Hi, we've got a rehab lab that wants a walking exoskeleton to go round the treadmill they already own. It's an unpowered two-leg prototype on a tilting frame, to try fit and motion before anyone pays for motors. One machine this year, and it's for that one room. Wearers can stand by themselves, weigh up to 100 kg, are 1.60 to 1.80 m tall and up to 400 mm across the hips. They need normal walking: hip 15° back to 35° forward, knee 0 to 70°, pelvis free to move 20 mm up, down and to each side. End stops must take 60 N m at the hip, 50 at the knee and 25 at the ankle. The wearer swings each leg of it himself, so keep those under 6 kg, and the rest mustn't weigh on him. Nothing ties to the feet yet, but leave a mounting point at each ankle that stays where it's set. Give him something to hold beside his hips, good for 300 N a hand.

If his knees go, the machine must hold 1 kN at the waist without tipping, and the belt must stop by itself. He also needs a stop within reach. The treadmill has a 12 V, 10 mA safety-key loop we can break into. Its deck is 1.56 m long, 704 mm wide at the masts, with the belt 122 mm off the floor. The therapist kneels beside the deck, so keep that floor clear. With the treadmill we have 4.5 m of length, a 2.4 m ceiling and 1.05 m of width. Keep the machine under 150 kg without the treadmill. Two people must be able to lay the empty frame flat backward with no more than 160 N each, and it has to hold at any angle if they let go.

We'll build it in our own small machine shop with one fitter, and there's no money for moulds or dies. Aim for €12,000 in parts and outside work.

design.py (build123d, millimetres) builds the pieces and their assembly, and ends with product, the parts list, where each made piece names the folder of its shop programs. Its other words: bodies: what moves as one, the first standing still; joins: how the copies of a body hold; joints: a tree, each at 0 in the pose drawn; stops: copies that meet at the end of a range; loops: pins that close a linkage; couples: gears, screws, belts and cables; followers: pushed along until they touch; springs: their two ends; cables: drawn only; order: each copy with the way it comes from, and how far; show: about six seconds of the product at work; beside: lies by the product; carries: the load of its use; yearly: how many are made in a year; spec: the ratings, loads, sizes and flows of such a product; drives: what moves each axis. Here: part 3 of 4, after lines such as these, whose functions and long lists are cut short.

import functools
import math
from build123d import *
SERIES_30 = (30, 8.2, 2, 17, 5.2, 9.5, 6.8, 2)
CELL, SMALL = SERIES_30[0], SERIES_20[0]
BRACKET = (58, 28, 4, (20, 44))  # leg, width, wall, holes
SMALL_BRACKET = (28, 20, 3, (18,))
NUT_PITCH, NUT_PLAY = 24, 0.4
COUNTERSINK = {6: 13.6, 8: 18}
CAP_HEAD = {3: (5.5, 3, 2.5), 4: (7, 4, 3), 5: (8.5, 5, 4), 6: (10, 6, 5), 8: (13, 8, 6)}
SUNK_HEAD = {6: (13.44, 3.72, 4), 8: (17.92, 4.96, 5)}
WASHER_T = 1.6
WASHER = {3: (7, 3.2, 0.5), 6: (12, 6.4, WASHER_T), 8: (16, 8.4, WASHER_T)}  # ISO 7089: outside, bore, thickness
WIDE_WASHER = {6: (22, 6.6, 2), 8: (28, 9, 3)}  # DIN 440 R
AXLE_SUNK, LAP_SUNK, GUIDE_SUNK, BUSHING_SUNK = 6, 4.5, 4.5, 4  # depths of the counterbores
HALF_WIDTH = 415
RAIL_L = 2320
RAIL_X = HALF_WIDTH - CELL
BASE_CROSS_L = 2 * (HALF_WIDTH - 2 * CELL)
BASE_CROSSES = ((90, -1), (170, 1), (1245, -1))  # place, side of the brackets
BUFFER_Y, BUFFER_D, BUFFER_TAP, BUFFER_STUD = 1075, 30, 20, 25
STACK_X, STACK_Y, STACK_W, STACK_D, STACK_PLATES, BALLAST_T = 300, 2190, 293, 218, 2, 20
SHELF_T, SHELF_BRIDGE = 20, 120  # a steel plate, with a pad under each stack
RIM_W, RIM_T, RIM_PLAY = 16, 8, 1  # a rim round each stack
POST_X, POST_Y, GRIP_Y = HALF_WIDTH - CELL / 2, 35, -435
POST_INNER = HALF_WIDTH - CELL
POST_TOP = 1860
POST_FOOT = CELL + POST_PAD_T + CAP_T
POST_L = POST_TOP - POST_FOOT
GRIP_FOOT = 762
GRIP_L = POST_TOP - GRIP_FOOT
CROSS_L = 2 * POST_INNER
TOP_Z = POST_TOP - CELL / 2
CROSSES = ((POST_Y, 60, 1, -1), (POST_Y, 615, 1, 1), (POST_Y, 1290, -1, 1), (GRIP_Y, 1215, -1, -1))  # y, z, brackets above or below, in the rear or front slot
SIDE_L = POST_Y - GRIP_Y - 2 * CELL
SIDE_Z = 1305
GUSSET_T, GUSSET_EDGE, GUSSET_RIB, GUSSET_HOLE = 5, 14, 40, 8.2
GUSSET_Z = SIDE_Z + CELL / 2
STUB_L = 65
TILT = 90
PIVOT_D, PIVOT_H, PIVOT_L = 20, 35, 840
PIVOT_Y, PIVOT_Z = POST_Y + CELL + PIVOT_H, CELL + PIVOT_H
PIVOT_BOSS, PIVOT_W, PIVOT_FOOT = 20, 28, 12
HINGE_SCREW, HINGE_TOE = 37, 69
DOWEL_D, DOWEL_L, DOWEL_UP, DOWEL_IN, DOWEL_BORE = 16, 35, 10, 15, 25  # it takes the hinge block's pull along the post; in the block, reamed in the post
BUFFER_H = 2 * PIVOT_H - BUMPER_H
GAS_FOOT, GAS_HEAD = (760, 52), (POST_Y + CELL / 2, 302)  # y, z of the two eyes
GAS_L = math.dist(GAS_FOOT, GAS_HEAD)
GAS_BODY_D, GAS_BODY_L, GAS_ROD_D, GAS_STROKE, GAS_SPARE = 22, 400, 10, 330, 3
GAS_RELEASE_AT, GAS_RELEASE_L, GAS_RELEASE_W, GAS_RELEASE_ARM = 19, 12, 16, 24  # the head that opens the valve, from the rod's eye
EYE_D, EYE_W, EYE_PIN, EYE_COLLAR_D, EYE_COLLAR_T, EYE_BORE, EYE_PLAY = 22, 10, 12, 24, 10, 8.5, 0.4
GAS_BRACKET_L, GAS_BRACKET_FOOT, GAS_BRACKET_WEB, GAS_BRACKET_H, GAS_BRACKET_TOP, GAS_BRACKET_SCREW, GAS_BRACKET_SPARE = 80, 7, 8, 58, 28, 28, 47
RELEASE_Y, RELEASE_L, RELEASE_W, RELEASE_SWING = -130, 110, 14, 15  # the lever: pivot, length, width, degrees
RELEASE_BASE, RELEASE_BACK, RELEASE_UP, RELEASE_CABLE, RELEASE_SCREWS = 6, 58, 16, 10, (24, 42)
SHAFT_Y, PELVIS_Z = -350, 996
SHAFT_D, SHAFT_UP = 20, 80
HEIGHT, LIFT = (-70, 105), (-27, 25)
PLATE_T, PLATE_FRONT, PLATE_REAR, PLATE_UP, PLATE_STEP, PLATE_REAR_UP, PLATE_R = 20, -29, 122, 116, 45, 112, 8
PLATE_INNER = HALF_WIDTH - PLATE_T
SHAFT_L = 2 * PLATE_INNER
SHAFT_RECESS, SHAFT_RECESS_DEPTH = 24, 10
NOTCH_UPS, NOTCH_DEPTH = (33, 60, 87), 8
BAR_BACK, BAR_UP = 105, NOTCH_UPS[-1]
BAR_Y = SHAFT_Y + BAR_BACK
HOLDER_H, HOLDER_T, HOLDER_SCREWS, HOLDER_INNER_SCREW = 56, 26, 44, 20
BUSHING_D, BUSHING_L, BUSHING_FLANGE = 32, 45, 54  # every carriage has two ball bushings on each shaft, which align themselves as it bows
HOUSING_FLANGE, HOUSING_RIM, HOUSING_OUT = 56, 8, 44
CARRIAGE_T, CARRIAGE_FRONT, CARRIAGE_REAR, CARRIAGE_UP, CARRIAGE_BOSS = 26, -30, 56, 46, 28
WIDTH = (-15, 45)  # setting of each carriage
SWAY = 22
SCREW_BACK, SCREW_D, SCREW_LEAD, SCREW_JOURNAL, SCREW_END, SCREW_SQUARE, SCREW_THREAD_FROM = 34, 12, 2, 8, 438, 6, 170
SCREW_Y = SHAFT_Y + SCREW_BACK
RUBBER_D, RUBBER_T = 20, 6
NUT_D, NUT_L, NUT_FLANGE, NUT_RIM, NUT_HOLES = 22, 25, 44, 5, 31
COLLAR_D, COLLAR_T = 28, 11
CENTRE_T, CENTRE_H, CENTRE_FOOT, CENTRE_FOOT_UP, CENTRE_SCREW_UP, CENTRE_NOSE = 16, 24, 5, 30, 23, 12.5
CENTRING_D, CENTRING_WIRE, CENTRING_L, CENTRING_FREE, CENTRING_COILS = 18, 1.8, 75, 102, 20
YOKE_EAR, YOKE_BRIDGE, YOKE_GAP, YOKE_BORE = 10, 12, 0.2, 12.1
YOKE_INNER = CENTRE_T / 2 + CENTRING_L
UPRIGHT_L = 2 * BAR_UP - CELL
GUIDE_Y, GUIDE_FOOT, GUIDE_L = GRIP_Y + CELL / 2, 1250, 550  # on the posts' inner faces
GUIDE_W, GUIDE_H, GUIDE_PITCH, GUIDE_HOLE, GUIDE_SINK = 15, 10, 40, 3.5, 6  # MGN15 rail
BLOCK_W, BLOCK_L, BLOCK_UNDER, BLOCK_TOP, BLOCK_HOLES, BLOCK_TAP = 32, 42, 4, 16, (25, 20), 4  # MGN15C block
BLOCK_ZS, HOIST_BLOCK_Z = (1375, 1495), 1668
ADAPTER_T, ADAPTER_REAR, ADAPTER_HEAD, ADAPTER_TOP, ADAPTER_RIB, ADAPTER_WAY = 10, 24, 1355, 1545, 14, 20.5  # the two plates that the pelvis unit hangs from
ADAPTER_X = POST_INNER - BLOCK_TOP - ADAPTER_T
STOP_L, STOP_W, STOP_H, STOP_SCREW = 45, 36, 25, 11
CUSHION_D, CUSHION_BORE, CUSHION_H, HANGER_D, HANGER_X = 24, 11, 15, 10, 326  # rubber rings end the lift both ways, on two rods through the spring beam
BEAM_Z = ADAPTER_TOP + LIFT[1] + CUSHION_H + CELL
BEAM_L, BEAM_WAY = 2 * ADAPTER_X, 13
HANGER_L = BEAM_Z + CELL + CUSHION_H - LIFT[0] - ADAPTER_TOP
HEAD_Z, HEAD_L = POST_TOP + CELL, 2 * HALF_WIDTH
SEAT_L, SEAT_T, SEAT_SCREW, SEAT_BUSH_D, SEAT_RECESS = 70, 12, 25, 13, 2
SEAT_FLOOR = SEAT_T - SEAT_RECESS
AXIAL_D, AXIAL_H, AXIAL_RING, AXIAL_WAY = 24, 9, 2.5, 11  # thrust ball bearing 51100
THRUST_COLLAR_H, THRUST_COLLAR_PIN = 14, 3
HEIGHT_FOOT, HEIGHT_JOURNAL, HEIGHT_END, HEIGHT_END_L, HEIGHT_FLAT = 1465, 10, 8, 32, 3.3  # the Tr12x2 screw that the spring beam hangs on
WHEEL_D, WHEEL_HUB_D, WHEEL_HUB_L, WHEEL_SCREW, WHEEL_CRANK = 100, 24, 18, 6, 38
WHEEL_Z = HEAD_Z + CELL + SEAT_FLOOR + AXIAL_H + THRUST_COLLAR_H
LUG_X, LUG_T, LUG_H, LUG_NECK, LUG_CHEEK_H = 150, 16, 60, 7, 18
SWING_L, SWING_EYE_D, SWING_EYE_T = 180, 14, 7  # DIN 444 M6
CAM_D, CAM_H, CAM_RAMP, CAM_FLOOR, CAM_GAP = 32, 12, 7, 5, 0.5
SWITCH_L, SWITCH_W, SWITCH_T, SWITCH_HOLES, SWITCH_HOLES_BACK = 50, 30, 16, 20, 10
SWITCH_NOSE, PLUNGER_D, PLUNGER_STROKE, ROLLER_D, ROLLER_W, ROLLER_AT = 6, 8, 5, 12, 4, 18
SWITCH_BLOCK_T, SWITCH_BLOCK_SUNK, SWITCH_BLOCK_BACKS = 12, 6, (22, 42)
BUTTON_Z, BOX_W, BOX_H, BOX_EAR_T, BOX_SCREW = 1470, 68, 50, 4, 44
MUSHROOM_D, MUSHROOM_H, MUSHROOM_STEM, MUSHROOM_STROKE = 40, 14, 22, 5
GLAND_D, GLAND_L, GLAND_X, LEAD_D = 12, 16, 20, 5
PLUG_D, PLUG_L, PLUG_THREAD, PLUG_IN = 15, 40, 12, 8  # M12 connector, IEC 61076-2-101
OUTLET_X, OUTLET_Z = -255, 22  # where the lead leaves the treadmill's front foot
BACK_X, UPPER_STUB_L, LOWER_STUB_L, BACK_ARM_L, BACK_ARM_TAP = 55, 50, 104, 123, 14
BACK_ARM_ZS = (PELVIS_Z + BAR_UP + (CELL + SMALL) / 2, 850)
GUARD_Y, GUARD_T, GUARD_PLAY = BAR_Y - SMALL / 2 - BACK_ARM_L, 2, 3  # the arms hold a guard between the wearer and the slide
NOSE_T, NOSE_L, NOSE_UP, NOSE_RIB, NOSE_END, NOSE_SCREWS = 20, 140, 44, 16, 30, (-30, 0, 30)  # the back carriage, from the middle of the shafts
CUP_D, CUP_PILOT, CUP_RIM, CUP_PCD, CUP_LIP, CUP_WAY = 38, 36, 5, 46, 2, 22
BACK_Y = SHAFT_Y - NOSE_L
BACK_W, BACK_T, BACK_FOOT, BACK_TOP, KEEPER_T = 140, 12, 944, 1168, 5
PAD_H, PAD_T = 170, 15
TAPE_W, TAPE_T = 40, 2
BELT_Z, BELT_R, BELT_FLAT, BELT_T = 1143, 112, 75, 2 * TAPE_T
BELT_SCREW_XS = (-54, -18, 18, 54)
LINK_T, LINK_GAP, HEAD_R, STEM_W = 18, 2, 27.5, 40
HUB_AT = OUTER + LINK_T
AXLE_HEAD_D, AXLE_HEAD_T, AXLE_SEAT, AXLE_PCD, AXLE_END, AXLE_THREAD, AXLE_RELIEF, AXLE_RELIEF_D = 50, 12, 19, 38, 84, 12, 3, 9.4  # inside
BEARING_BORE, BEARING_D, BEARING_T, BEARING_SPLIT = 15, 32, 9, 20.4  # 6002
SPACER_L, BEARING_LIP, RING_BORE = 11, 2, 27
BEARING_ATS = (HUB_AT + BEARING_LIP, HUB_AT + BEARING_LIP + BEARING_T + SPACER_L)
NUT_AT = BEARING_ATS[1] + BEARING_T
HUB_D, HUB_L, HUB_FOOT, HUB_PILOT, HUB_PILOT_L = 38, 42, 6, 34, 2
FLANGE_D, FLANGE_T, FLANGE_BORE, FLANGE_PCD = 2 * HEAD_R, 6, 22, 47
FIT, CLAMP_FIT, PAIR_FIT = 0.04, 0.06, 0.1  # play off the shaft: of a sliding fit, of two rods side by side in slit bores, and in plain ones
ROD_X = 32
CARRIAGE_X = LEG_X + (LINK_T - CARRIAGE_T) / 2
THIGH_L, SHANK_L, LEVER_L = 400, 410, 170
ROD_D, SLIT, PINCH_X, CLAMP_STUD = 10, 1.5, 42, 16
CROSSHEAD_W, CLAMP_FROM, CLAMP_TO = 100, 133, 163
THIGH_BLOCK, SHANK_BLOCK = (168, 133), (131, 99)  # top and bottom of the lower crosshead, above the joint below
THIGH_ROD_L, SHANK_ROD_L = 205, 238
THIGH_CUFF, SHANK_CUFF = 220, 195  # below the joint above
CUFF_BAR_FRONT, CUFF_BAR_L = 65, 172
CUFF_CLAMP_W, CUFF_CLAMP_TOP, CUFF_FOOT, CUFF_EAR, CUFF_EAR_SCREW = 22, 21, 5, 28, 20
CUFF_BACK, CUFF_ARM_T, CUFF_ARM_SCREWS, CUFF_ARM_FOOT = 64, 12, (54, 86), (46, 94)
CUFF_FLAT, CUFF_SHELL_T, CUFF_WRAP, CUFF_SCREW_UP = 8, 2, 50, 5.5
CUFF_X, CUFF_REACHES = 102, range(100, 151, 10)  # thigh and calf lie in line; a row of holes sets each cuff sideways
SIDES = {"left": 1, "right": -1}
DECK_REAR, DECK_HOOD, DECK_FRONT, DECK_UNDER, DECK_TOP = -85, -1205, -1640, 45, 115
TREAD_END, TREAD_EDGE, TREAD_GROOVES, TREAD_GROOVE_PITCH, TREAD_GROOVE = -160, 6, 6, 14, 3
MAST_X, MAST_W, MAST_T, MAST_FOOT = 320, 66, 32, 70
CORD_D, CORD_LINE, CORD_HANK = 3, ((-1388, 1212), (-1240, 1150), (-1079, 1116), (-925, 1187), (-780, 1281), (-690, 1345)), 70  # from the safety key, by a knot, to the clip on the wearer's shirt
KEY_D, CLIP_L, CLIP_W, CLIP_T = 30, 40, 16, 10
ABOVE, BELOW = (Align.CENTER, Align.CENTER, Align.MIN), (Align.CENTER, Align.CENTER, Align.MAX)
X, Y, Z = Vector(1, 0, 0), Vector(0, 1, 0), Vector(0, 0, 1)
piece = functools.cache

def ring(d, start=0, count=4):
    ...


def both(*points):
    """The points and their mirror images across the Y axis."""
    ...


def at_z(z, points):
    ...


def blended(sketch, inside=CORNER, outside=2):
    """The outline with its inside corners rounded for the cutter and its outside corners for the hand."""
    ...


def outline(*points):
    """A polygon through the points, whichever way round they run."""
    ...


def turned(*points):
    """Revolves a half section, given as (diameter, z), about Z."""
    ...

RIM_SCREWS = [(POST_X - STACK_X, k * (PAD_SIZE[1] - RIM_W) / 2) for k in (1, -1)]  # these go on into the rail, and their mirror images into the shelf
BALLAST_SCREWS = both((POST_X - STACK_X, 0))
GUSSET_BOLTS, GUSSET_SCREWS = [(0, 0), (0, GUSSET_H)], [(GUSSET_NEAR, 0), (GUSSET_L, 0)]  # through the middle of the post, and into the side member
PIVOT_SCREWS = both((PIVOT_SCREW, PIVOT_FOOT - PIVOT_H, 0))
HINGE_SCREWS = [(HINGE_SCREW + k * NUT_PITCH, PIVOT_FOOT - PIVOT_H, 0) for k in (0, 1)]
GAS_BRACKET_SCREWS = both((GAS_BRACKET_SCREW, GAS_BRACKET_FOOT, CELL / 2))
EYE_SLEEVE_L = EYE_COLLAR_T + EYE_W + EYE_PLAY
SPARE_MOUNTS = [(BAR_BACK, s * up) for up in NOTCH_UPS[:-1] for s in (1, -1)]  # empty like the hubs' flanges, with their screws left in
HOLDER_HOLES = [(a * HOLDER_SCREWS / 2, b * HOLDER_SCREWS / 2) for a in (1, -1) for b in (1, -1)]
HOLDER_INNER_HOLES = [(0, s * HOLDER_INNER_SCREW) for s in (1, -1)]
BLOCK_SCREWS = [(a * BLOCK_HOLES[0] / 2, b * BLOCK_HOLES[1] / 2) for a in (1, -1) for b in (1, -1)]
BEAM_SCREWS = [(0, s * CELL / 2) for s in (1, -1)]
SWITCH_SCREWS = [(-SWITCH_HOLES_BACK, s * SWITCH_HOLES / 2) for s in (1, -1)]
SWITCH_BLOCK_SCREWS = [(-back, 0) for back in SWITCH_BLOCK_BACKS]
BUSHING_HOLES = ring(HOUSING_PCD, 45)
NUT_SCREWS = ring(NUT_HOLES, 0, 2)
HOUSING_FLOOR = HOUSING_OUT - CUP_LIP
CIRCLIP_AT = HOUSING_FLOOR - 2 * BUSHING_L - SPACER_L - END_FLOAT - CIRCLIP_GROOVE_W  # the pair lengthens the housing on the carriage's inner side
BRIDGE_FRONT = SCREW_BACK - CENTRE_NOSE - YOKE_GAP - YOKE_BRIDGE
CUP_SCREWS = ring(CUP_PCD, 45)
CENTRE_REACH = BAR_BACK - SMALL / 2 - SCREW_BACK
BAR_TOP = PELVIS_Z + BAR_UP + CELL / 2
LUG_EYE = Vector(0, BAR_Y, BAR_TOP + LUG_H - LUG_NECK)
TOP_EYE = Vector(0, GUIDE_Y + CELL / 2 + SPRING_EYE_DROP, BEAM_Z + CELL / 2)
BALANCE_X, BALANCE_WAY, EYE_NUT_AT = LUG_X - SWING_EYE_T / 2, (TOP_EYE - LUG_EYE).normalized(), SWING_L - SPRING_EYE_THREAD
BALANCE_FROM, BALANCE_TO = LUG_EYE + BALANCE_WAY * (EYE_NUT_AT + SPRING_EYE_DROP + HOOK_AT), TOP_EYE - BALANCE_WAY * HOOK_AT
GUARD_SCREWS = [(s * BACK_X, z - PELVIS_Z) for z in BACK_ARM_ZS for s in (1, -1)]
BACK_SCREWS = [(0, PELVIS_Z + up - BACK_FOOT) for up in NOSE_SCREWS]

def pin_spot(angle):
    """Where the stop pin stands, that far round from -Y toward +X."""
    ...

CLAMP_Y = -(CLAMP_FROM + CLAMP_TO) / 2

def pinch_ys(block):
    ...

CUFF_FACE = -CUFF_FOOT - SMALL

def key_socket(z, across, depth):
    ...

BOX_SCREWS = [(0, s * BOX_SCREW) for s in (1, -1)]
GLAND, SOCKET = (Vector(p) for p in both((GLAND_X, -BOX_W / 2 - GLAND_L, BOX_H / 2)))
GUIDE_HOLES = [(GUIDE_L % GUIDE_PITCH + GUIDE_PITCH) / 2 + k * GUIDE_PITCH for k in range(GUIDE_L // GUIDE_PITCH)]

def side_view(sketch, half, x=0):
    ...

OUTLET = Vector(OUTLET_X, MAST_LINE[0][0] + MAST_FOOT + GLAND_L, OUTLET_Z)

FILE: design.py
@piece
def make_treadmill_screw_head(d):
    with BuildPart() as part:
        turned((0, 0), (d, 0), (d, 1), (0.8 * d, 0.2 * d), (d / 2, d / 4), (0, d / 4))
        key_socket(d / 4, d / 3, d / 6)
    return part.part


@piece
def make_treadmill_safety_key():
    """A magnet holds it on the console; pulled off, it stops the belt."""
    with BuildPart() as part:
        with Locations(Plane(origin=(0, *CORD_LINE[0]), z_dir=Y)):
            Cylinder(KEY_D / 2, KEY_D, align=BELOW)
        add(make_treadmill_console(), mode=Mode.SUBTRACT)
    return part.part


@piece
def make_treadmill_clip():
    with BuildPart() as part:
        with BuildSketch(Plane(origin=(0, *CORD_LINE[-1]), x_dir=X, z_dir=-Y)):
            RectangleRounded(CLIP_W, CLIP_L, 4)
        extrude(amount=-CLIP_T)
    return part.part


@piece
def make_treadmill_console():
    with BuildPart() as part:
        side_view(blended(outline((-1400, 1190), (-1405, 1235), (-1600, 1360), (-1650, 1345), (-1640, 1250), (-1500, 1160)), outside=18), MAST_X - MAST_T / 2)
    return part.part


# ================================================================ Where every copy goes, and in which order
PLACES, BODIES, JOINS, ORDER, NUT_STEPS = {}, {"base": []}, [], [], {}
JOINTS, STOPS, LOOPS, COUPLES, FOLLOWERS, SPRINGS, CABLES = [], [], [], [], [], [], []


def frame(origin, z, x=None):
    return Location(Plane(origin=origin, z_dir=z, x_dir=x))


def toward(place, way):
    """A direction of that place, in the product."""
    return (place * Pos(way)).position - place.position


def spot(place, *point):
    return (place * Pos(*point)).position


def listed(vector):
    return [round(v, 4) + 0 for v in vector]


def copy(body, name, place):
    PLACES.setdefault(name, []).append(place)
    BODIES.setdefault(body, []).append(f"{name}-{len(PLACES[name])}")
    return BODIES[body][-1]


def step(steps, names, way, travel):
    steps.append({"put": names, "from": listed(way), "travel": travel})


def put(steps, body, name, place, way=Z, travel=40):
    """One copy, brought in along way, a direction of its own."""
    step(steps, [copy(body, name, place)], toward(place, way), travel)
    return BODIES[body][-1]


def group(steps, name, way, travel):
    """Gives the steps of a group that is built aside, and then brought in along way."""
    steps.append({"group": name, "steps": []})
    step(steps, ["@" + name], way, travel)
    return steps[-2]["steps"]


def screws(steps, body, name, place, points=((0, 0, 0),), way=Z):
    """Screws at points of that place, with their heads toward way."""
    size, length = map(int, name.rpartition(" M")[2].split("x"))
    seat = Pos(0, 0, (SUNK_HEAD[size][0] - COUNTERSINK[size]) / 2 if name.startswith("Sunk") else 0)
    names = [copy(body, name, place * frame(p, way) * seat) for p in points]
    step(steps, names, toward(place, way), length + 5)
    return names


def member(steps, body, name, length, start, along, wide, way, travel=80):
    """A profile, with the slot nuts that are slid into it beforehand."""
    own = copy(body, name, frame(start, along, wide))
    NUT_STEPS[own] = (group(steps, own.lower().replace("-", " ") + " with nuts", way, travel), body, along, length)
    step(NUT_STEPS[own][0], [own], way, travel)
    return own


def slot_nut(holder, name, point, out, along):
    steps, body, way, length = NUT_STEPS[holder]
    if len(steps) == 1:
        step(steps, [], way, length)
    steps[1]["put"].append(copy(body, name, frame(point, out, along)))


def through_nut(holder, name, point, out, along):
    """In the far slot, for a screw that passes through the profile: it is drawn onto the slot's flanks, and spares the lips."""
    slot_nut(holder, name, Vector(point) - out * NUT_PLAY, out, along)


def bracket(steps, body, corner, web, *legs, kind=BRACKET, screw=None):
    """A corner bracket. Each leg is (direction, the profile that it lies on, its nut); web: the side of its web."""
    legs = legs if legs[0][0].cross(legs[1][0]).dot(web) < 0 else legs[::-1]
    (a, *_), (b, *_), (_, _, wall, holes) = *legs, kind
    put(steps, body, "Corner bracket" if kind == BRACKET else "Small bracket", frame(corner, a.cross(b), a), (X + Y).normalized(), 30)
    for (along, holder, nut), out in zip(legs, (b, a)):
        if nut:
            slot_nut(holder, nut, Vector(corner) + along * (sum(holes) / len(holes)), out, along)
        screws(steps, body, screw or ("Screw M6x12" if kind == BRACKET else "Screw M5x8" if nut == SMALL_NUT else "Screw M5x10"), Pos(), [Vector(corner) + along * h + out * wall for h in holes], out)


def end_cap(steps, body, name, holder, place):
    JOINS.append([put(steps, body, name, place, travel=12), holder, "press"])
    return JOINS[-1][0]


def joint(name, kind, on, moves, at, axis, ends=None, stops=(), **more):
    JOINTS.append({"name": name, "type": kind, "on": on, "moves": moves, "at": listed(at), "axis": listed(axis), **({"range": list(ends)} if ends else {}), **more})
    STOPS.extend({"joint": name, "at": end, "between": list(pair)} for end, pair in zip(ends or (), stops) if pair)


def cable(d, finish, *through):
    """through: (body, point, direction)."""
    CABLES.append({"d": d, "finish": finish, "through": [[body, listed(Vector(point)), listed(Vector(way).normalized())] for body, point, way in through]})


def wheel(height):
    """The handwheel's angle for that height setting."""
    return {"handwheel": 360 * height / SCREW_LEAD}


def length_range(length, block, rod_l, cuff_y):
    return round(CLAMP_TO + SMALL / 2 - cuff_y), round(block[1] + rod_l + CLAMP_FROM - length)


DOUBLE, NUT_M8, NUT_M6, NUT_M5, NUT_M3, SMALL_NUT = "Double slot nut", "Slot nut M8", "Slot nut M6", "Slot nut M5", "Slot nut M3", "Small slot nut"
LENGTHS = {"thigh": length_range(THIGH_L, THIGH_BLOCK, THIGH_ROD_L, THIGH_CUFF), "shank": length_range(SHANK_L, SHANK_BLOCK, SHANK_ROD_L, SHANK_CUFF)}


def lay_base():
    rails = {s: member(ORDER, "base", "Floor rail", RAIL_L, (s * RAIL_X, 0, CELL / 2), Y, s * X, Z) for s in (1, -1)}
    for y, face in BASE_CROSSES:
        cross = member(ORDER, "base", "Base cross member", BASE_CROSS_L, (-BASE_CROSS_L / 2, y, CELL / 2), X, Y, Z)
        for s in (1, -1):
            bracket(ORDER, "base", (s * BASE_CROSS_L / 2, y + face * CELL, CELL / 2), -Z, (-s * X, cross, DOUBLE), (face * Y, rails[s], DOUBLE))
    blocks, pads, bumpers = {}, {}, {}
    for s, rail in rails.items():
        for y, way in ((0, -Y), (RAIL_L, Y)):
            end_cap(ORDER, "base", "End cap", rail, frame((s * RAIL_X, y, CELL / 2), way, X))
        blocks[s], foot = frame((s * (RAIL_X - CELL / 2), PIVOT_Y, PIVOT_Z), X, Y), frame((s * POST_INNER, GAS_FOOT[0], CELL), s * X, s * Y)
        for name, place, screw, points in (("Pivot block", blocks[s], "Sunk screw M6x40", PIVOT_SCREWS), ("Gas spring bracket", foot, "Screw M6x30", GAS_BRACKET_SCREWS)):
            put(ORDER, "base", name, place, Y)
            screws(ORDER, "base", screw, place, points, Y)
        pads[s] = put(ORDER, "base", "Post pad", Pos(s * POST_X, POST_Y, CELL))
        JOINS.append([pads[s], rail, "glue"])
        screws(ORDER, "base", f"Set screw M6x{BUFFER_STUD}", Pos(s * POST_X, BUFFER_Y, CELL + BUFFER_STUD / 2))
        put(ORDER, "base", "Buffer", Pos(s * POST_X, BUFFER_Y, CELL))
        bumpers[s] = put(ORDER, "base", "Rubber bumper", Pos(s * POST_X, BUFFER_Y, CELL + BUFFER_H))
    put(ORDER, "base", "Weight shelf", Pos(0, STACK_Y, CELL))
    for s in (1, -1):
        put(ORDER, "base", "Shelf rim", pad := Pos(s * STACK_X, STACK_Y, CELL + SHELF_T))
        for k, name in ((s, "Screw M6x50"), (-s, "Screw M6x20")):
            screws(ORDER, "base", name, pad, [(k * x, y, RIM_T) for x, y in RIM_SCREWS])
        for k in range(STACK_PLATES):
            put(ORDER, "base", "Ballast plate", pad * Pos(0, 0, k * BALLAST_T))
        screws(ORDER, "base", "Screw M8x50", pad, at_z(STACK_PLATES * BALLAST_T, BALLAST_SCREWS))
    return blocks, pads, bumpers


def lay_gusset(s):
    def at(x, holes):
        return [Vector(s * x, POST_Y - ahead, GUSSET_Z + up) for ahead, up in holes]

    def threaded_on(name, points, way):
        step(ORDER, [copy("frame", name, frame(p, way)) for p in points], way, 20)

    face = POST_INNER - GUSSET_T
    put(ORDER, "frame", "Root gusset", frame((max(s * face, s * POST_INNER), POST_Y, GUSSET_Z), -X, -Y), s * Z)
    threaded_on("Washer M8", at(face, GUSSET_BOLTS + GUSSET_SCREWS), -s * X)
    screws(ORDER, "frame", "Screw M8x35", Pos(), at(face - WASHER_T, GUSSET_SCREWS), -s * X)
    screws(ORDER, "frame", "Screw M8x50", Pos(), at(face - WASHER_T, GUSSET_BOLTS), -s * X)
    threaded_on("Wide washer M8", at(HALF_WIDTH, GUSSET_BOLTS), s * X)
    threaded_on("Locknut M8", at(HALF_WIDTH + WIDE_WASHER[8][2], GUSSET_BOLTS), s * X)


def lay_frame(blocks, pads, bumpers):
    posts = {s: member(ORDER, "frame", "Main post", POST_L, (s * POST_X, POST_Y, POST_FOOT), Z, Y, Z) for s in (1, -1)}
    soles = {}
    for side, s in SIDES.items():
        place = frame((s * POST_X, PIVOT_Y, PIVOT_Z), -X, Z)
        steps = group(ORDER, f"{side} hinge block", Y, 60)
        block = put(steps, "frame", "Hinge block", place)
        JOINS.append([put(steps, "frame", "Pivot bush", frame((s * (POST_X - PIVOT_W / 2), PIVOT_Y, PIVOT_Z), -s * X)), block, "press"])
        JOINS.append([put(steps, "frame", "Hinge dowel", place * frame((DOWEL_UP, DOWEL_IN - PIVOT_H, 0), -Y)), block, "press"])
        slot_nut(posts[s], DOUBLE, spot(place, HINGE_SCREW + NUT_PITCH / 2, -PIVOT_H, 0), Y, Z)
        soles[s] = end_cap(NUT_STEPS[posts[s]][0], "frame", "End cap", posts[s], frame((s * POST_X, POST_Y, POST_FOOT), -Z, Y))
        screws(ORDER, "frame", "Screw M6x20", place, HINGE_SCREWS, Y)
    put(ORDER, "base", "Pivot shaft", frame((-PIVOT_L / 2, PIVOT_Y, PIVOT_Z), X), Z, PIVOT_L + 10)
    for place in blocks.values():
        screws(ORDER, "base", "Set screw M6x10", place, [(0, PIVOT_BOSS, 0)], Y)

    def cross_members(y, uprights):
        for at, z, up, slot in CROSSES:
            if at == y:
                cross = member(ORDER, "frame", "Cross member", CROSS_L, (-POST_INNER, y, z), X, Y, -Y)
                for s, post in uprights.items():
                    bracket(ORDER, "frame", (s * POST_INNER, y + slot * CELL / 2, z + up * CELL / 2), Y, (-s * X, cross, DOUBLE), (up * Z, post, DOUBLE))

    cross_members(POST_Y, posts)
    grips, ties = {}, {}
    for s, post in posts.items():
        side, ties[s] = (member(ORDER, "frame", name, SIDE_L, (s * POST_X, GRIP_Y + CELL, z), Y, Z, s * X) for name, z in (("Side member", SIDE_Z), ("Top tie", TOP_Z)))
        for holder, z in ((side, SIDE_Z - CELL), (ties[s], POST_TOP - CELL)):
            bracket(ORDER, "frame", (s * POST_X, POST_Y - CELL, z), -s * X, (-Y, holder, DOUBLE), (-Z, post, DOUBLE))
        lay_gusset(s)
        grips[s] = member(ORDER, "frame", "Grip post", GRIP_L, (s * POST_X, GRIP_Y, GRIP_FOOT), Z, Y, -Y)
        for holder, z, way in ((side, SIDE_Z + CELL, Z), (ties[s], POST_TOP - CELL, -Z)):
            bracket(ORDER, "frame", (s * POST_X, GRIP_Y + CELL, z), -s * X, (Y, holder, DOUBLE), (way, grips[s], DOUBLE))
    cross_members(GRIP_Y, grips)
    for s, grip in grips.items():
        stub = member(ORDER, "frame", "Post stub", STUB_L, (s * POST_INNER, GRIP_Y, GRIP_FOOT + CELL / 2), -s * X, Y, -Y)
        bracket(ORDER, "frame", (s * POST_INNER, GRIP_Y - CELL / 2, GRIP_FOOT + CELL), Y, (-s * X, stub, DOUBLE), (Z, grip, DOUBLE))
        end_cap(ORDER, "frame", "End cap", posts[s], frame((s * POST_X, POST_Y, POST_TOP), Z, Y))
        end_cap(ORDER, "frame", "Square end cap", grip, Pos(s * POST_X, GRIP_Y - CELL / 2, POST_TOP))
    joint("tilt", "hinge", "base", "frame", (0, PIVOT_Y, PIVOT_Z), -X, (0, TILT), ((soles[1], pads[1]), (posts[1], bumpers[1])),
          after={"lock": RELEASE_SWING}, holds_by=["Gas spring cylinder-1", "Gas spring rod-1"])
    return posts, grips, ties


def lay_release(tie):
    """On the left top tie. Gives its place."""
    seat = frame((POST_INNER, RELEASE_Y, TOP_Z), -X, -Y)
    mount, lever = copy("frame", "Release mount", seat), copy("lock", "Release lever", seat)
    step(ORDER, [mount, lever], -X, 30)
    screws(ORDER, "frame", "Screw M5x12", seat, [(-back, 0, RELEASE_BASE) for back in RELEASE_SCREWS])
    for back in RELEASE_SCREWS:
        slot_nut(tie, NUT_M5, spot(seat, -back, 0, 0), -X, Y)
    joint("lock", "hinge", "frame", "lock", spot(seat, 0, 0, RELEASE_UP), toward(seat, Y), (0, RELEASE_SWING), ((lever, mount), (lever, tie)), holds_by="hand")
    return seat


def lay_gas_spring(side, post, release):
    s = SIDES[side]
    x = s * (POST_INNER - EYE_COLLAR_T - (EYE_W + EYE_PLAY) / 2)
    foot, head = Vector(x, *GAS_FOOT), Vector(x, *GAS_HEAD)
    ends = {"base": frame((s * POST_INNER, *GAS_FOOT), -s * X), "frame": frame((s * POST_INNER, *GAS_HEAD), -s * X)}
    through_nut(post, NUT_M8, (s * HALF_WIDTH, *GAS_HEAD), s * X, Z)
    for body, place in ends.items():
        put(ORDER, body, "Eye sleeve", place, travel=20)
    cylinder, rod, strut = f"{side} gas cylinder", f"{side} gas rod", frame(foot, head - foot, X)
    ORDER.append({"put": [copy(cylinder, "Gas spring cylinder", strut), copy(rod, "Gas spring rod", strut)], "path": [[-s * 30, 0, 0], [0, 100, 100], [0, 0, POST_TOP]]})
    for (body, place), screw in zip(ends.items(), ("Screw M8x45", "Screw M8x50")):
        put(ORDER, body, "Washer M8", place * Pos(0, 0, EYE_SLEEVE_L), travel=10)
        screws(ORDER, body, screw, place, [(0, 0, EYE_SLEEVE_L + WASHER_T)])
    put(ORDER, "base", "Locknut M8", ends["base"] * frame((0, 0, -GAS_BRACKET_WEB), -Z), travel=20)
    joint(f"{side} gas swing", "hinge", "base", cylinder, foot, X)
    joint(f"{side} gas stroke", "slide", cylinder, rod, head, (head - foot).normalized(), (GAS_SPARE - GAS_STROKE, GAS_SPARE))
    LOOPS.append({"between": [rod, "frame"], "at": listed(head), "axis": listed(X)})
    slot = Vector(s * (POST_INNER + SERIES_30[4]), POST_Y - CELL / 2, 0)  # each Bowden cable lies in its post's front slot, and the right one crosses on the top cross member
    over = CROSSES[2][1] + CELL / 2 + 3
    if s > 0:
        way = [(slot + Z * (TOP_Z - 160), Z)]
    else:
        way = [(slot + Z * (over - 200), Z), ((-POST_INNER + 25, POST_Y - CELL - 10, over - 30), Z), ((-POST_INNER + 120, slot.Y, over), X),
               ((POST_INNER - 120, slot.Y, over), X), ((POST_INNER - RELEASE_CABLE, slot.Y, over + 120), Z)]
    cable(4, "black plastic", (rod, spot(strut, 0, GAS_RELEASE_ARM, GAS_L - GAS_RELEASE_AT), toward(strut, Y)), ("frame", (x, slot.Y, GAS_HEAD[1] + 160), Z),
          ("frame", slot + Z * (GAS_HEAD[1] + 260), Z), *[("frame", *point) for point in way], ("frame", (POST_INNER - RELEASE_CABLE, slot.Y + 3 * s, TOP_Z - 70), Z),
          ("frame", spot(release, -RELEASE_BACK, 3 * s, RELEASE_CABLE), -Y))


def lay_guides(grips):
    for s, grip in grips.items():
        face = frame((s * POST_INNER, GUIDE_Y, 0), -s * X, -s * Y)
        blocks = [*[copy("pelvis", "Guide block", face * Pos(0, z)) for z in BLOCK_ZS], copy("hoist", "Guide block", face * Pos(0, HOIST_BLOCK_Z))]
        step(ORDER, [copy("frame", "Guide rail", face * Pos(0, GUIDE_FOOT)), *blocks], -s * X, 30)
        holes = [z for z in (GUIDE_FOOT + at for at in GUIDE_HOLES) if min(abs(z - block) for block in (*BLOCK_ZS, HOIST_BLOCK_Z)) > (BLOCK_L + GUIDE_SINK) / 2]
        screws(ORDER, "frame", "Screw M3x12", face, [(0, z, GUIDE_H - GUIDE_SUNK) for z in holes])
        for z in holes:
            slot_nut(grip, NUT_M3, spot(face, 0, z, 0), -s * X, Z)


def block_screws(body, s, z):
    face = frame((s * ADAPTER_X, GUIDE_Y, z), -s * X, Y)
    step(ORDER, [copy(body, "Washer M3", face * Pos(x, y)) for x, y in BLOCK_SCREWS], -s * X, 10)
    screws(ORDER, body, "Screw M3x14", face, at_z(WASHER[3][2], BLOCK_SCREWS))


def lay_hoist():
    """The spring beam hangs on the height screw, and that on the head beam. Gives the beam, and the rubber rings over and under it."""
    steps, middle, under = group(ORDER, "hoist", Z, POST_TOP - HEIGHT_FOOT + 20), Pos(0, GUIDE_Y, 0), BEAM_Z - CELL
    beam = member(steps, "hoist", "Spring beam", BEAM_L, (-ADAPTER_X, GUIDE_Y, BEAM_Z), X, Z, Z)
    nut = put(steps, "hoist", "Height nut", seat := middle * frame((0, 0, under - NUT_RIM), Z, X), -Z)
    screws(steps, "hoist", "Screw M5x12", seat, at_z(0, NUT_SCREWS), -Z)
    for x, y in NUT_SCREWS:
        slot_nut(beam, NUT_M5, spot(seat, x, y, NUT_RIM), -Z, X)
    rings = {}
    for s in (1, -1):
        put(steps, "hoist", "Hoist plate", end := frame((s * ADAPTER_X, GUIDE_Y, BEAM_Z), s * X, s * Y))
        screws(steps, "hoist", "Sunk screw M8x30", end, at_z(ADAPTER_T, BEAM_SCREWS))
        slot_nut(beam, NUT_M6, eye := (s * BALANCE_X, GUIDE_Y + CELL / 2, TOP_EYE.Z), Y, X)
        put(steps, "hoist", "Spring eye", frame(eye, Y, X), travel=12)
        for up in (1, -1):
            rings[up] = put(steps, "hoist", "Buffer ring", middle * frame((s * HANGER_X, 0, BEAM_Z + up * CELL), up * Z))
            JOINS.append([rings[up], beam, "glue"])
    screw = put(steps, "height screw", "Height screw", top := middle * frame((0, 0, WHEEL_Z), Z, Y), travel=200)
    collars = [put(steps, "height screw", "Shaft collar", middle * Pos(0, 0, z), way, travel)
               for z, way, travel in ((under - NUT_RIM - NUT_L + HEIGHT[0] - COLLAR_T, -Z, 30), (BEAM_Z + CELL + HEIGHT[1], Z, 220))]
    JOINS.extend([collar, screw, "clamp"] for collar in collars)
    for s in (1, -1):
        block_screws("hoist", s, HOIST_BLOCK_Z)

    head = member(ORDER, "frame", "Head beam", HEAD_L, (-HALF_WIDTH, GUIDE_Y, HEAD_Z), X, Z, Z, 120)
    for s in (1, -1):
        put(ORDER, "frame", "Wide washer M8", seat := middle * Pos(s * POST_X, 0, HEAD_Z + CELL), travel=10)
        screws(ORDER, "frame", "Screw M8x80", seat, [(0, 0, WIDE_WASHER[8][2])])
        end_cap(ORDER, "frame", "End cap", head, frame((s * HALF_WIDTH, GUIDE_Y, HEAD_Z), s * X, Z))
        slot_nut(head, NUT_M6, (s * SEAT_SCREW, GUIDE_Y, HEAD_Z + CELL), Z, X)
    steps, seat = group(ORDER, "spindle seat with bush", Z, 60), middle * Pos(0, 0, HEAD_Z + CELL)
    plate = put(steps, "frame", "Spindle seat", seat)
    JOINS.append([put(steps, "frame", "Seat bush", seat, -Z), plate, "press"])
    screws(ORDER, "frame", "Screw M6x20", seat, both((SEAT_SCREW, 0, SEAT_T)))
    step(ORDER, [copy("frame", "Thrust bearing lower ring", seat * Pos(0, 0, SEAT_FLOOR)), copy("height screw", "Thrust bearing upper ring", top * Pos(0, 0, -THRUST_COLLAR_H - AXIAL_RING))], Z, 60)
    collar = put(ORDER, "height screw", "Thrust collar", top * Pos(0, 0, -THRUST_COLLAR_H), travel=60)
    pin = put(ORDER, "height screw", "Collar pin", top * frame((1 - AXIAL_D / 2, 0, -THRUST_COLLAR_H / 2), X))
    JOINS.extend([pin, name, "press"] for name in (collar, screw))
    put(ORDER, "height screw", "Handwheel", top)
    screws(ORDER, "height screw", "Set screw M5x8", top, [(HEIGHT_FLAT + 8, 0, WHEEL_SCREW)], X)
    put(ORDER, "height screw", "Washer M8", top * Pos(0, 0, WHEEL_HUB_L), travel=20)
    put(ORDER, "height screw", "Locknut M8", top * Pos(0, 0, WHEEL_HUB_L + WASHER_T), travel=20)
    shortest = {f"{side} {link} length": ends[0] for side in SIDES for link, ends in LENGTHS.items()}
    joint("handwheel", "hinge", "frame", "height screw", top.position, -Z, [wheel(h)["handwheel"] for h in HEIGHT], after=shortest)
    joint("height", "slide", "frame", "hoist", (0, GUIDE_Y, BEAM_Z), Z, HEIGHT, zip((nut, beam), collars), after=shortest)
    COUPLES.append({"follows": "height", "drive": "handwheel", "ratio": SCREW_LEAD / 360, "between": [nut, screw]})
    return beam, rings


def lay_hangers(rings):
    """A wearer who sinks hangs on these two rods, and on the rubber under their heads. Gives the right head, which is the trip cam."""
    for s, name, floor, screw in ((1, "Wide washer M6", WIDE_WASHER[6][2], "Screw M6x12"), (-1, "Trip cam", CAM_FLOOR, "Screw M6x16")):
        block_screws("pelvis", s, BLOCK_ZS[0])
        block_screws("pelvis", s, BLOCK_ZS[1])
        stop = put(ORDER, "pelvis", "Guide stop", place := frame((s * HANGER_X, GUIDE_Y, ADAPTER_TOP), Z, s * X), -X)
        screws(ORDER, "pelvis", "Screw M6x55", place, [(ADAPTER_X - HANGER_X - STOP_L, k * STOP_SCREW, -STOP_H / 2) for k in (1, -1)], -X)
        put(ORDER, "pelvis", "Hanger rod", place, travel=HANGER_L - LIFT[1] + 10)
        screws(ORDER, "pelvis", "Screw M6x35", place, [(0, 0, -STOP_H)], -Z)
        head = put(ORDER, "pelvis", name, end := place * Pos(0, 0, HANGER_L), travel=10)
        screws(ORDER, "pelvis", screw, end, [(0, 0, floor)])
    joint("lift", "slide", "hoist", "pelvis", (0, GUIDE_Y, sum(BLOCK_ZS) / 2), Z, LIFT, ((head, rings[1]), (stop, rings[-1])))  # it runs on the frame's rails, and springs and hangers tie it to the hoist
    return head


def lay_stops(beam, cam, grip):
    """Fall switch and stop button, in series, and their two-core leads as far as the treadmill."""
    foot = frame((CUSHION_D / 2 + CAM_GAP + ROLLER_D / 2 + ROLLER_AT - HANGER_X, GUIDE_Y, BEAM_Z + CELL), Z, -X)
    put(ORDER, "hoist", "Switch block", foot)
    screws(ORDER, "hoist", "Screw M5x12", foot, at_z(SWITCH_BLOCK_T - SWITCH_BLOCK_SUNK, SWITCH_BLOCK_SCREWS))
    for x, y in SWITCH_BLOCK_SCREWS:
        slot_nut(beam, NUT_M5, spot(foot, x, y, 0), Z, X)
    seat = foot * Pos(0, 0, SWITCH_BLOCK_T)
    step(ORDER, [copy("hoist", "Fall switch", seat), plunger := copy("fall switch", "Fall switch plunger", seat)], -Y, 60)
    screws(ORDER, "hoist", "Screw M4x25", seat, at_z(SWITCH_T, SWITCH_SCREWS))
    joint("fall switch", "slide", "hoist", "fall switch", spot(seat, 0, 0, SWITCH_T / 2), X, (0, PLUNGER_STROKE))
    FOLLOWERS.append({"joint": "fall switch", "between": [plunger, cam], "toward": -1})

    face = frame((-POST_X, GRIP_Y - CELL, BUTTON_Z), -Y, X)
    step(ORDER, [copy("frame", "Stop button box", face), copy("stop button", "Stop button", face)], -Y, 30)
    screws(ORDER, "frame", "Screw M5x10", face, at_z(BOX_EAR_T, BOX_SCREWS))
    for x, y in BOX_SCREWS:
        slot_nut(grip, NUT_M5, spot(face, x, y, 0), -Y, Z)
    joint("stop button", "slide", "frame", "stop button", spot(face, 0, 0, BOX_H), Y, (0, MUSHROOM_STROKE), holds_by="hand")
    put(ORDER, "frame", "Stop plug", plug := face * frame(SOCKET, -Y), travel=20)

    inner, outer = spot(face, *GLAND), spot(plug, 0, 0, PLUG_L)
    tail = spot(seat, -SWITCH_L - GLAND_L, 0, SWITCH_T / 2)
    cable(LEAD_D, "black rubber", ("hoist", tail, X), ("hoist", tail + Vector(40, -50, -60), -Z), ("hoist", tail + Vector(10, -65, -190), -Z),
          ("frame", inner + Vector(70, -5, -60), -X), ("frame", inner, Z))  # it hangs in a loop, for the height setting
    under, slot = SIDE_Z - CELL + SERIES_30[4], Vector(SERIES_30[4] - HALF_WIDTH, POST_Y - CELL / 2, 0)
    cable(LEAD_D, "black rubber", ("frame", outer, -Z), ("frame", (-HALF_WIDTH - 12, GRIP_Y, SIDE_Z - 45), Y - Z), ("frame", (-POST_X, GRIP_Y + 80, under - 20), Y),
          ("frame", (-POST_X, GRIP_Y + 140, under), Y), ("frame", (-POST_X, POST_Y - 200, under), Y), ("frame", (-POST_X, POST_Y - 130, under - 30), Y - Z),
          ("frame", slot + Vector(-20, 0, under - 150), -Z), ("frame", slot + Z * (under - 220), -Z), ("frame", slot + Z * (PIVOT_Z + 180), -Z), ("frame", slot + Vector(-25, 0, PIVOT_Z + 110), -Z),
          ("frame", (-HALF_WIDTH - 35, PIVOT_Y, PIVOT_Z), -X), ("base", (-HALF_WIDTH - 60, 0, LEAD_D / 2), -Y), ("base", (-POST_X, DECK_REAR / 2, LEAD_D / 2), X),
          ("base", (OUTLET_X, TREAD_END, DECK_UNDER - LEAD_D), -Y), ("base", (OUTLET_X, OUTLET.Y + 120, DECK_UNDER - LEAD_D), -Y),
          ("base", OUTLET, -Y))  # it leaves the frame on the tilt's axis; the clips that keep it in the slots and under the deck's side beam are left off


def across(s, x, back=0, up=0):
    """A place on the pelvis unit's side s, x from the middle: X backward, Z outward."""
    return frame((s * x, SHAFT_Y + back, PELVIS_Z + up), s * X, Y)

def lay_pelvis():
    ORDER.append({"group": "pelvis unit", "steps": (steps := [])})
    ORDER.append({"put": ["@pelvis unit"], "path": [[0, 45, 0], [0, 0, -300], [2 * HALF_WIDTH + 70, 0, 0]]})
    bars = {1: member(steps, "pelvis", "Pelvis bar", SHAFT_L, (-PLATE_INNER, BAR_Y, PELVIS_Z + BAR_UP), X, Y, Y)}
    upright = member(steps, "pelvis", "Pelvis upright", UPRIGHT_L, (0, BAR_Y, PELVIS_Z - UPRIGHT_L / 2), Z, X, Y)
    bars[-1] = member(steps, "pelvis", "Pelvis bar", SHAFT_L, (-PLATE_INNER, BAR_Y, PELVIS_Z - BAR_UP), X, Y, Y)
    for up, bar in bars.items():
        for s in (1, -1):
            bracket(steps, "pelvis", (s * SMALL / 2, BAR_Y, PELVIS_Z + up * UPRIGHT_L / 2), Y, (s * X, bar, NUT_M5), (-up * Z, upright, SMALL_NUT), kind=SMALL_BRACKET)
    middle = across(1, 0, SCREW_BACK)
    centre = put(steps, "pelvis", "Centre block", middle, -X)
    for up in (1, -1):
        slot_nut(upright, SMALL_NUT, spot(middle, CENTRE_REACH, up * CENTRE_SCREW_UP, 0), -Y, Z)
    screws(steps, "pelvis", "Screw M5x10", middle, [(CENTRE_REACH - CENTRE_FOOT, up * CENTRE_SCREW_UP, 0) for up in (1, -1)], -X)
    yoke = put(steps, "yoke", "Sway yoke", Pos(0, SCREW_Y, PELVIS_Z), -Y)
    for s in (1, -1):
        seat = across(s, CENTRE_T / 2, SCREW_BACK)
        SPRINGS.append({"copy": put(steps, "yoke", "Centring spring", seat, Y), "from": ["pelvis", listed(seat.position)], "to": ["yoke", listed(spot(seat, 0, 0, CENTRING_L))]})
    screw = put(steps, "width screw", "Width screw", middle, Z, 2 * SCREW_END)
    joint("sway", "slide", "pelvis", "yoke", middle.position, X, (-SWAY, SWAY))
    joint("width", "hinge", "yoke", "width screw", middle.position, -X, [360 * w / SCREW_LEAD for w in WIDTH])

    def bushings(steps, body, place):
        for up in (1, -1):
            put(steps, body, "Bushing housing", seat := place * Pos(0, up * SHAFT_UP), travel=70)
            screws(steps, body, "Black screw M4x12", seat, at_z(HOUSING_RIM - BUSHING_SUNK, BUSHING_HOLES))
            for name, depth in (("Ball bushing", BUSHING_L), ("Outer spacer", BUSHING_L + SPACER_L), ("Ball bushing", 2 * BUSHING_L + SPACER_L)):
                put(steps, body, name, seat * Pos(0, 0, HOUSING_FLOOR - depth), -Z, 110)
            put(steps, body, "Circlip", seat * Pos(0, 0, CIRCLIP_AT), -Z, 10)

    own = group(steps, "back carriage", -Y, 60)
    back = put(own, "yoke", "Back carriage", across(1, -NOSE_T / 2))
    for s in (1, -1):
        for up in (1, -1):
            put(own, "yoke", "Back bushing", across(s, 0, up=up * SHAFT_UP), travel=50)
            put(own, "yoke", "Bushing cup", seat := across(s, NOSE_T / 2, up=up * SHAFT_UP), travel=50)
            screws(own, "yoke", "Black screw M4x12", seat, at_z(CUP_RIM, CUP_SCREWS))
    for s in (1, -1):
        bracket(steps, "yoke", (s * NOSE_T / 2, SHAFT_Y + BRIDGE_FRONT, PELVIS_Z), -Z, (s * X, yoke, None), (-Y, back, None), kind=SMALL_BRACKET, screw="Screw M5x12")

    def collar(s, x):
        JOINS.append([put(steps, "width screw", "Shaft collar", across(s, x, SCREW_BACK), Z, SCREW_END - x + 5), screw, "clamp"])
        return JOINS[-1][0]

    for side, s in SIDES.items():
        body, place = f"{side} carriage", across(s, CARRIAGE_X)
        collar(s, YOKE_INNER + YOKE_EAR + 0.1)
        inner = collar(s, CARRIAGE_X - NUT_RIM - CAP_HEAD[5][1] + WIDTH[0] - COLLAR_T)
        own = group(steps, body, s * X, SCREW_END - CARRIAGE_X + 40)
        put(own, body, "Carriage", place)
        nut = put(own, body, f"{side.title()} width nut", seat := place * frame((SCREW_BACK, 0, 0), -Z, X))
        heads = screws(own, body, "Screw M5x12", seat, at_z(NUT_RIM, NUT_SCREWS))
        bushings(own, body, place * Pos(0, 0, CARRIAGE_T))
        outer = collar(s, CARRIAGE_X + NUT_L + WIDTH[1])
        joint(f"{side} width", "slide", "yoke", body, place.position, s * X, WIDTH, ((heads[0], inner), (nut, outer)))  # it rides on the shafts, and the screw ties it to the yoke
        COUPLES.append({"follows": f"{side} width", "drive": "width", "ratio": SCREW_LEAD / 360, "between": [nut, screw], **({"left": True} if s < 0 else {})})
    for up in (1, -1):
        put(steps, "pelvis", "Guide shaft", across(1, -PLATE_INNER, up=up * SHAFT_UP), Z, SHAFT_L)
    for side, s in SIDES.items():
        place = across(s, PLATE_INNER)
        own = group(steps, f"{side} adapter with holders", s * X, 100)
        put(own, "pelvis", "Guide adapter", across(1, s * (ADAPTER_X + ADAPTER_T / 2) - ADAPTER_T / 2))
        for up in (1, -1):
            put(own, "pelvis", "Shaft holder", seat := place * Pos(0, up * SHAFT_UP))
            screws(own, "pelvis", "Screw M5x20", seat, at_z(-HOLDER_T - ADAPTER_T, HOLDER_INNER_HOLES), -Z)
        own = group(steps, f"{side} end plate", s * X, 60)
        plate = put(own, "pelvis", "End plate", place)
        JOINS.append([put(own, "pelvis", "Journal bush", place * Pos(SCREW_BACK, 0), -Z, 15), plate, "press"])
        JOINS.append([buffer := put(own, "pelvis", "Sway buffer", place * Pos(SCREW_BACK, 0, -RUBBER_T), -Z, 15), plate, "glue"])
        STOPS.append({"joint": "sway", "at": s * SWAY, "between": [screw, buffer]})
        screws(steps, "pelvis", "Button screw M5x30", place, [(x, y + up * SHAFT_UP, PLATE_T) for up in (1, -1) for x, y in HOLDER_HOLES])
        screws(steps, "pelvis", "Screw M8x30", place, [(0, up * SHAFT_UP, PLATE_T - SHAFT_RECESS_DEPTH) for up in (1, -1)])
        screws(steps, "pelvis", "Black screw M8x30", place, [(BAR_BACK, up * BAR_UP, PLATE_T - NOTCH_DEPTH) for up in (1, -1)])
        screws(steps, "pelvis", "Black screw M8x12", place, at_z(PLATE_T - NOTCH_DEPTH, SPARE_MOUNTS))
    return bars


def lay_back_support(bars):
    def small(corner, web, *legs):
        bracket(ORDER, "pelvis", corner, web, *legs, kind=SMALL_BRACKET)

    for s in (1, -1):
        lug = put(ORDER, "pelvis", "Spring lug", place := frame((s * LUG_X, BAR_Y, BAR_TOP), s * X, s * Y), Y)
        for way in (X, -X):
            small(Vector(s * LUG_X, BAR_Y, BAR_TOP) + way * LUG_T / 2, Y, (way, bars[1], NUT_M5), (Z, lug, None))
        foot, start, end = (p + X * s * BALANCE_X for p in (LUG_EYE, BALANCE_FROM, BALANCE_TO))
        put(ORDER, "pelvis", "Swing bolt", bolt := frame(foot, BALANCE_WAY, X), -s * X, 15)
        screws(ORDER, "pelvis", "Screw M6x16", place, [(0, LUG_H - LUG_NECK, -SWING_EYE_T)], -Z)
        put(ORDER, "pelvis", "Eye nut", bolt * Pos(0, 0, EYE_NUT_AT), travel=12)
        SPRINGS.append({"copy": put(ORDER, "pelvis", "Balance spring", frame(start, BALANCE_WAY, X), X), "from": ["pelvis", listed(start)], "to": ["hoist", listed(end)]})
    for s in (1, -1):
        for up, name, length, z in zip((1, -1), ("Upper stub", "Lower stub"), (UPPER_STUB_L, LOWER_STUB_L), BACK_ARM_ZS):
            root = Vector(s * BACK_X, BAR_Y, PELVIS_Z + up * (BAR_UP + CELL / 2))
            stub = member(ORDER, "pelvis", name, length, root, up * Z, X, up * Z, 30)
            small(root + s * X * SMALL / 2, Y, (s * X, bars[up], NUT_M5), (up * Z, stub, SMALL_NUT))
            arm = member(ORDER, "pelvis", "Back arm", BACK_ARM_L, (s * BACK_X, BAR_Y - SMALL / 2, z), -Y, X, -Y, BACK_ARM_L)
            small((s * BACK_X, BAR_Y - SMALL / 2, z + up * SMALL / 2), -s * X, (-Y, arm, SMALL_NUT), (up * Z, stub, SMALL_NUT))
    put(ORDER, "pelvis", "Slide guard", place := frame((0, GUARD_Y, PELVIS_Z), -Y, X), travel=NOSE_L)
    screws(ORDER, "pelvis", "Button screw M5x12", place, at_z(GUARD_T, GUARD_SCREWS))
    plate = put(ORDER, "yoke", "Back plate", place := frame((0, BACK_Y, BACK_FOOT), -Y, X))
    screws(ORDER, "yoke", "Sunk screw M8x30", place, at_z(BACK_T, BACK_SCREWS))
    JOINS.append([put(ORDER, "yoke", "Back pad", place * Pos(0, PAD_H / 2, BACK_T)), plate, "glue"])
    put(ORDER, "yoke", "Waist belt", frame((0, BACK_Y - BACK_T, BELT_Z), Z, -X), Y)
    put(ORDER, "yoke", "Belt keeper", keeper := place * Pos(0, BELT_Z - BACK_FOOT, BACK_T + BELT_T))
    screws(ORDER, "yoke", "Button screw M6x20", keeper, [(x, 0, KEEPER_T) for x in BELT_SCREW_XS])


def lay_axle(steps, body, link, place, name, screws_from, pin_angles, washer="Thrust washer"):
    """Axle, stop pins and washer on an inner link. Gives a pin and the washer."""
    turned_to = place * Rot(0, 0, screws_from)
    put(steps, body, name, turned_to, -Z, AXLE_END + 10)
    screws(steps, body, "Screw M5x16", turned_to, at_z(AXLE_SUNK - AXLE_HEAD_T, ring(AXLE_PCD)), -Z)
    pins = [put(steps, body, "Stop pin", place * Pos(*pin_spot(angle)), travel=30) for angle in pin_angles]
    JOINS.extend([pin, link, "press"] for pin in pins)
    return pins[0], put(steps, body, washer, place * Rot(0, 0, pin_angles[0]) * Pos(0, 0, LINK_T), travel=AXLE_END)


def bearing(steps, inner, outer, place, travel):
    names = [copy(inner, "Bearing inner ring", place), copy(outer, "Bearing outer ring", place)]
    step(steps, names, toward(place, Z), travel)
    return names


def lay_hub(inner, outer, place):
    """Barrel, bearings, locknut and flange; place is on the inner link's inner face, turned with the outer link."""
    def at(z):
        return place * Pos(0, 0, z)

    reach = AXLE_END - HUB_AT + 10
    put(ORDER, outer, "Hub barrel", at(HUB_AT), travel=reach)
    bearing(ORDER, inner, outer, at(BEARING_ATS[0]), reach)
    put(ORDER, inner, "Inner spacer", at(BEARING_ATS[0] + BEARING_T), travel=reach)
    put(ORDER, outer, "Outer spacer", at(BEARING_ATS[0] + BEARING_T), travel=reach)
    bearing(ORDER, inner, outer, at(BEARING_ATS[1]), reach)
    put(ORDER, inner, "Locknut M12", at(NUT_AT), travel=25)
    step(ORDER, [copy(outer, "Hub pillar", place * Pos(x, y, HUB_AT + HUB_FOOT)) for x, y in ring(FLANGE_PCD)], toward(place, Z), reach)
    put(ORDER, outer, "Hub flange", at(HUB_AT + HUB_L), travel=25)
    screws(ORDER, outer, "Black screw M4x60", place, at_z(HUB_AT + HUB_L + FLANGE_T, ring(FLANGE_PCD)))


def lay_link(steps, side, link, top, bottom, block, rod_l, cuff_y, limb, after):
    """The sliding half of a link, whose upper piece is there. top and bottom are the places of its two joints."""
    s, upper, lower, name = SIDES[side], f"{side} {link}", f"{side} lower {link}", link.title()
    head = BODIES[upper][0]
    clamps = []
    for k in (1, -1):
        put(steps, lower, f"{name} rod", bottom * frame((k * ROD_X, block[1], LINK_T / 2), Y), -Z, rod_l)
        put(steps, lower, "Washer M6", end := bottom * frame((k * ROD_X, block[1] + rod_l, LINK_T / 2), Y), travel=5)
        washer = BODIES[lower][-1]
        screws(steps, lower, "Button screw M6x10", end, [(0, 0, WASHER_T)])
        lever = put(steps, upper, "Clamp lever", top * Pos(k * PINCH_X, CLAMP_Y, LINK_T) * Rot(0, 0, -k * 12), travel=CLAMP_STUD + 5)
    rod = BODIES[lower][-3]
    for k in (1, -1):
        place = top * frame((k * ROD_X, -cuff_y, 0), -k * Y, k * X)
        clamps.append((put(steps, lower, "Cuff clamp", place, k * Z, rod_l), place))
        screws(steps, lower, "Set screw M5x8", place, [(0, (LINK_T + ROD_D - CLAMP_FIT) / 2 + 8, 0)], Y)
    block_copy = put(steps, lower, f"{name} rod block", bottom, -Y, 60)
    screws(steps, lower, "Screw M5x16", bottom, both(*[(PINCH_X, y, LINK_T) for y in pinch_ys(block)]))
    JOINS.extend([name, block_copy, "clamp"] for name in BODIES[lower] if name.startswith(f"{link.title()} rod-"))
    cuff = top * frame((0, -cuff_y, 0), -s * Y, s * X)
    back, out = toward(cuff, X), toward(cuff, Y)
    bar = member(steps, lower, "Cuff bar", CUFF_BAR_L, spot(cuff, -CUFF_BAR_FRONT, CUFF_FACE + SMALL / 2, 0), back, out, -out, 30)
    for x, way in ((-CUFF_BAR_FRONT, -back), (CUFF_BAR_L - CUFF_BAR_FRONT, back)):
        end_cap(steps, lower, "Small end cap", bar, frame(spot(cuff, x, CUFF_FACE + SMALL / 2, 0), way, out))
    for _, place in clamps:
        slot_nut(bar, SMALL_NUT, spot(place, CUFF_EAR_SCREW, -CUFF_FOOT, 0), out, back)
        screws(steps, lower, "Screw M5x10", place, [(CUFF_EAR_SCREW, 0, 0)], Y)
    put(steps, lower, "Cuff arm", cuff, -Y)
    for x in CUFF_ARM_SCREWS:
        slot_nut(bar, SMALL_NUT, spot(cuff, x, CUFF_FACE, 0), -out, back)
    screws(steps, lower, "Screw M5x10", cuff, [(x, CUFF_FACE - CUFF_FOOT, 0) for x in CUFF_ARM_SCREWS], -Y)
    seat = cuff * Pos(CUFF_BACK, CUFF_X - abs(top.position.X)) * Rot(0, 0, 90)
    put(after, lower, f"{limb} strap", seat, Y, 20)
    shell = put(after, lower, f"{limb} shell", seat * Pos(0, TAPE_T), Y, 20)
    JOINS.append([put(after, lower, f"{limb} pad", seat * Pos(0, TAPE_T + CUFF_SHELL_T), Y, 20), shell, "glue"])
    screws(after, lower, "Button screw M4x12", seat, [(0, TAPE_T + CUFF_SHELL_T, k * CUFF_SCREW_UP) for k in (1, -1)], Y)
    joint(f"{side} {link} length", "slide", upper, lower, spot(top, 0, CLAMP_Y, LINK_T / 2), toward(top, -Y), LENGTHS[link], ((clamps[0][0], head), (washer, head)), holds_by=[rod, head], after=wheel(HEIGHT[1]))
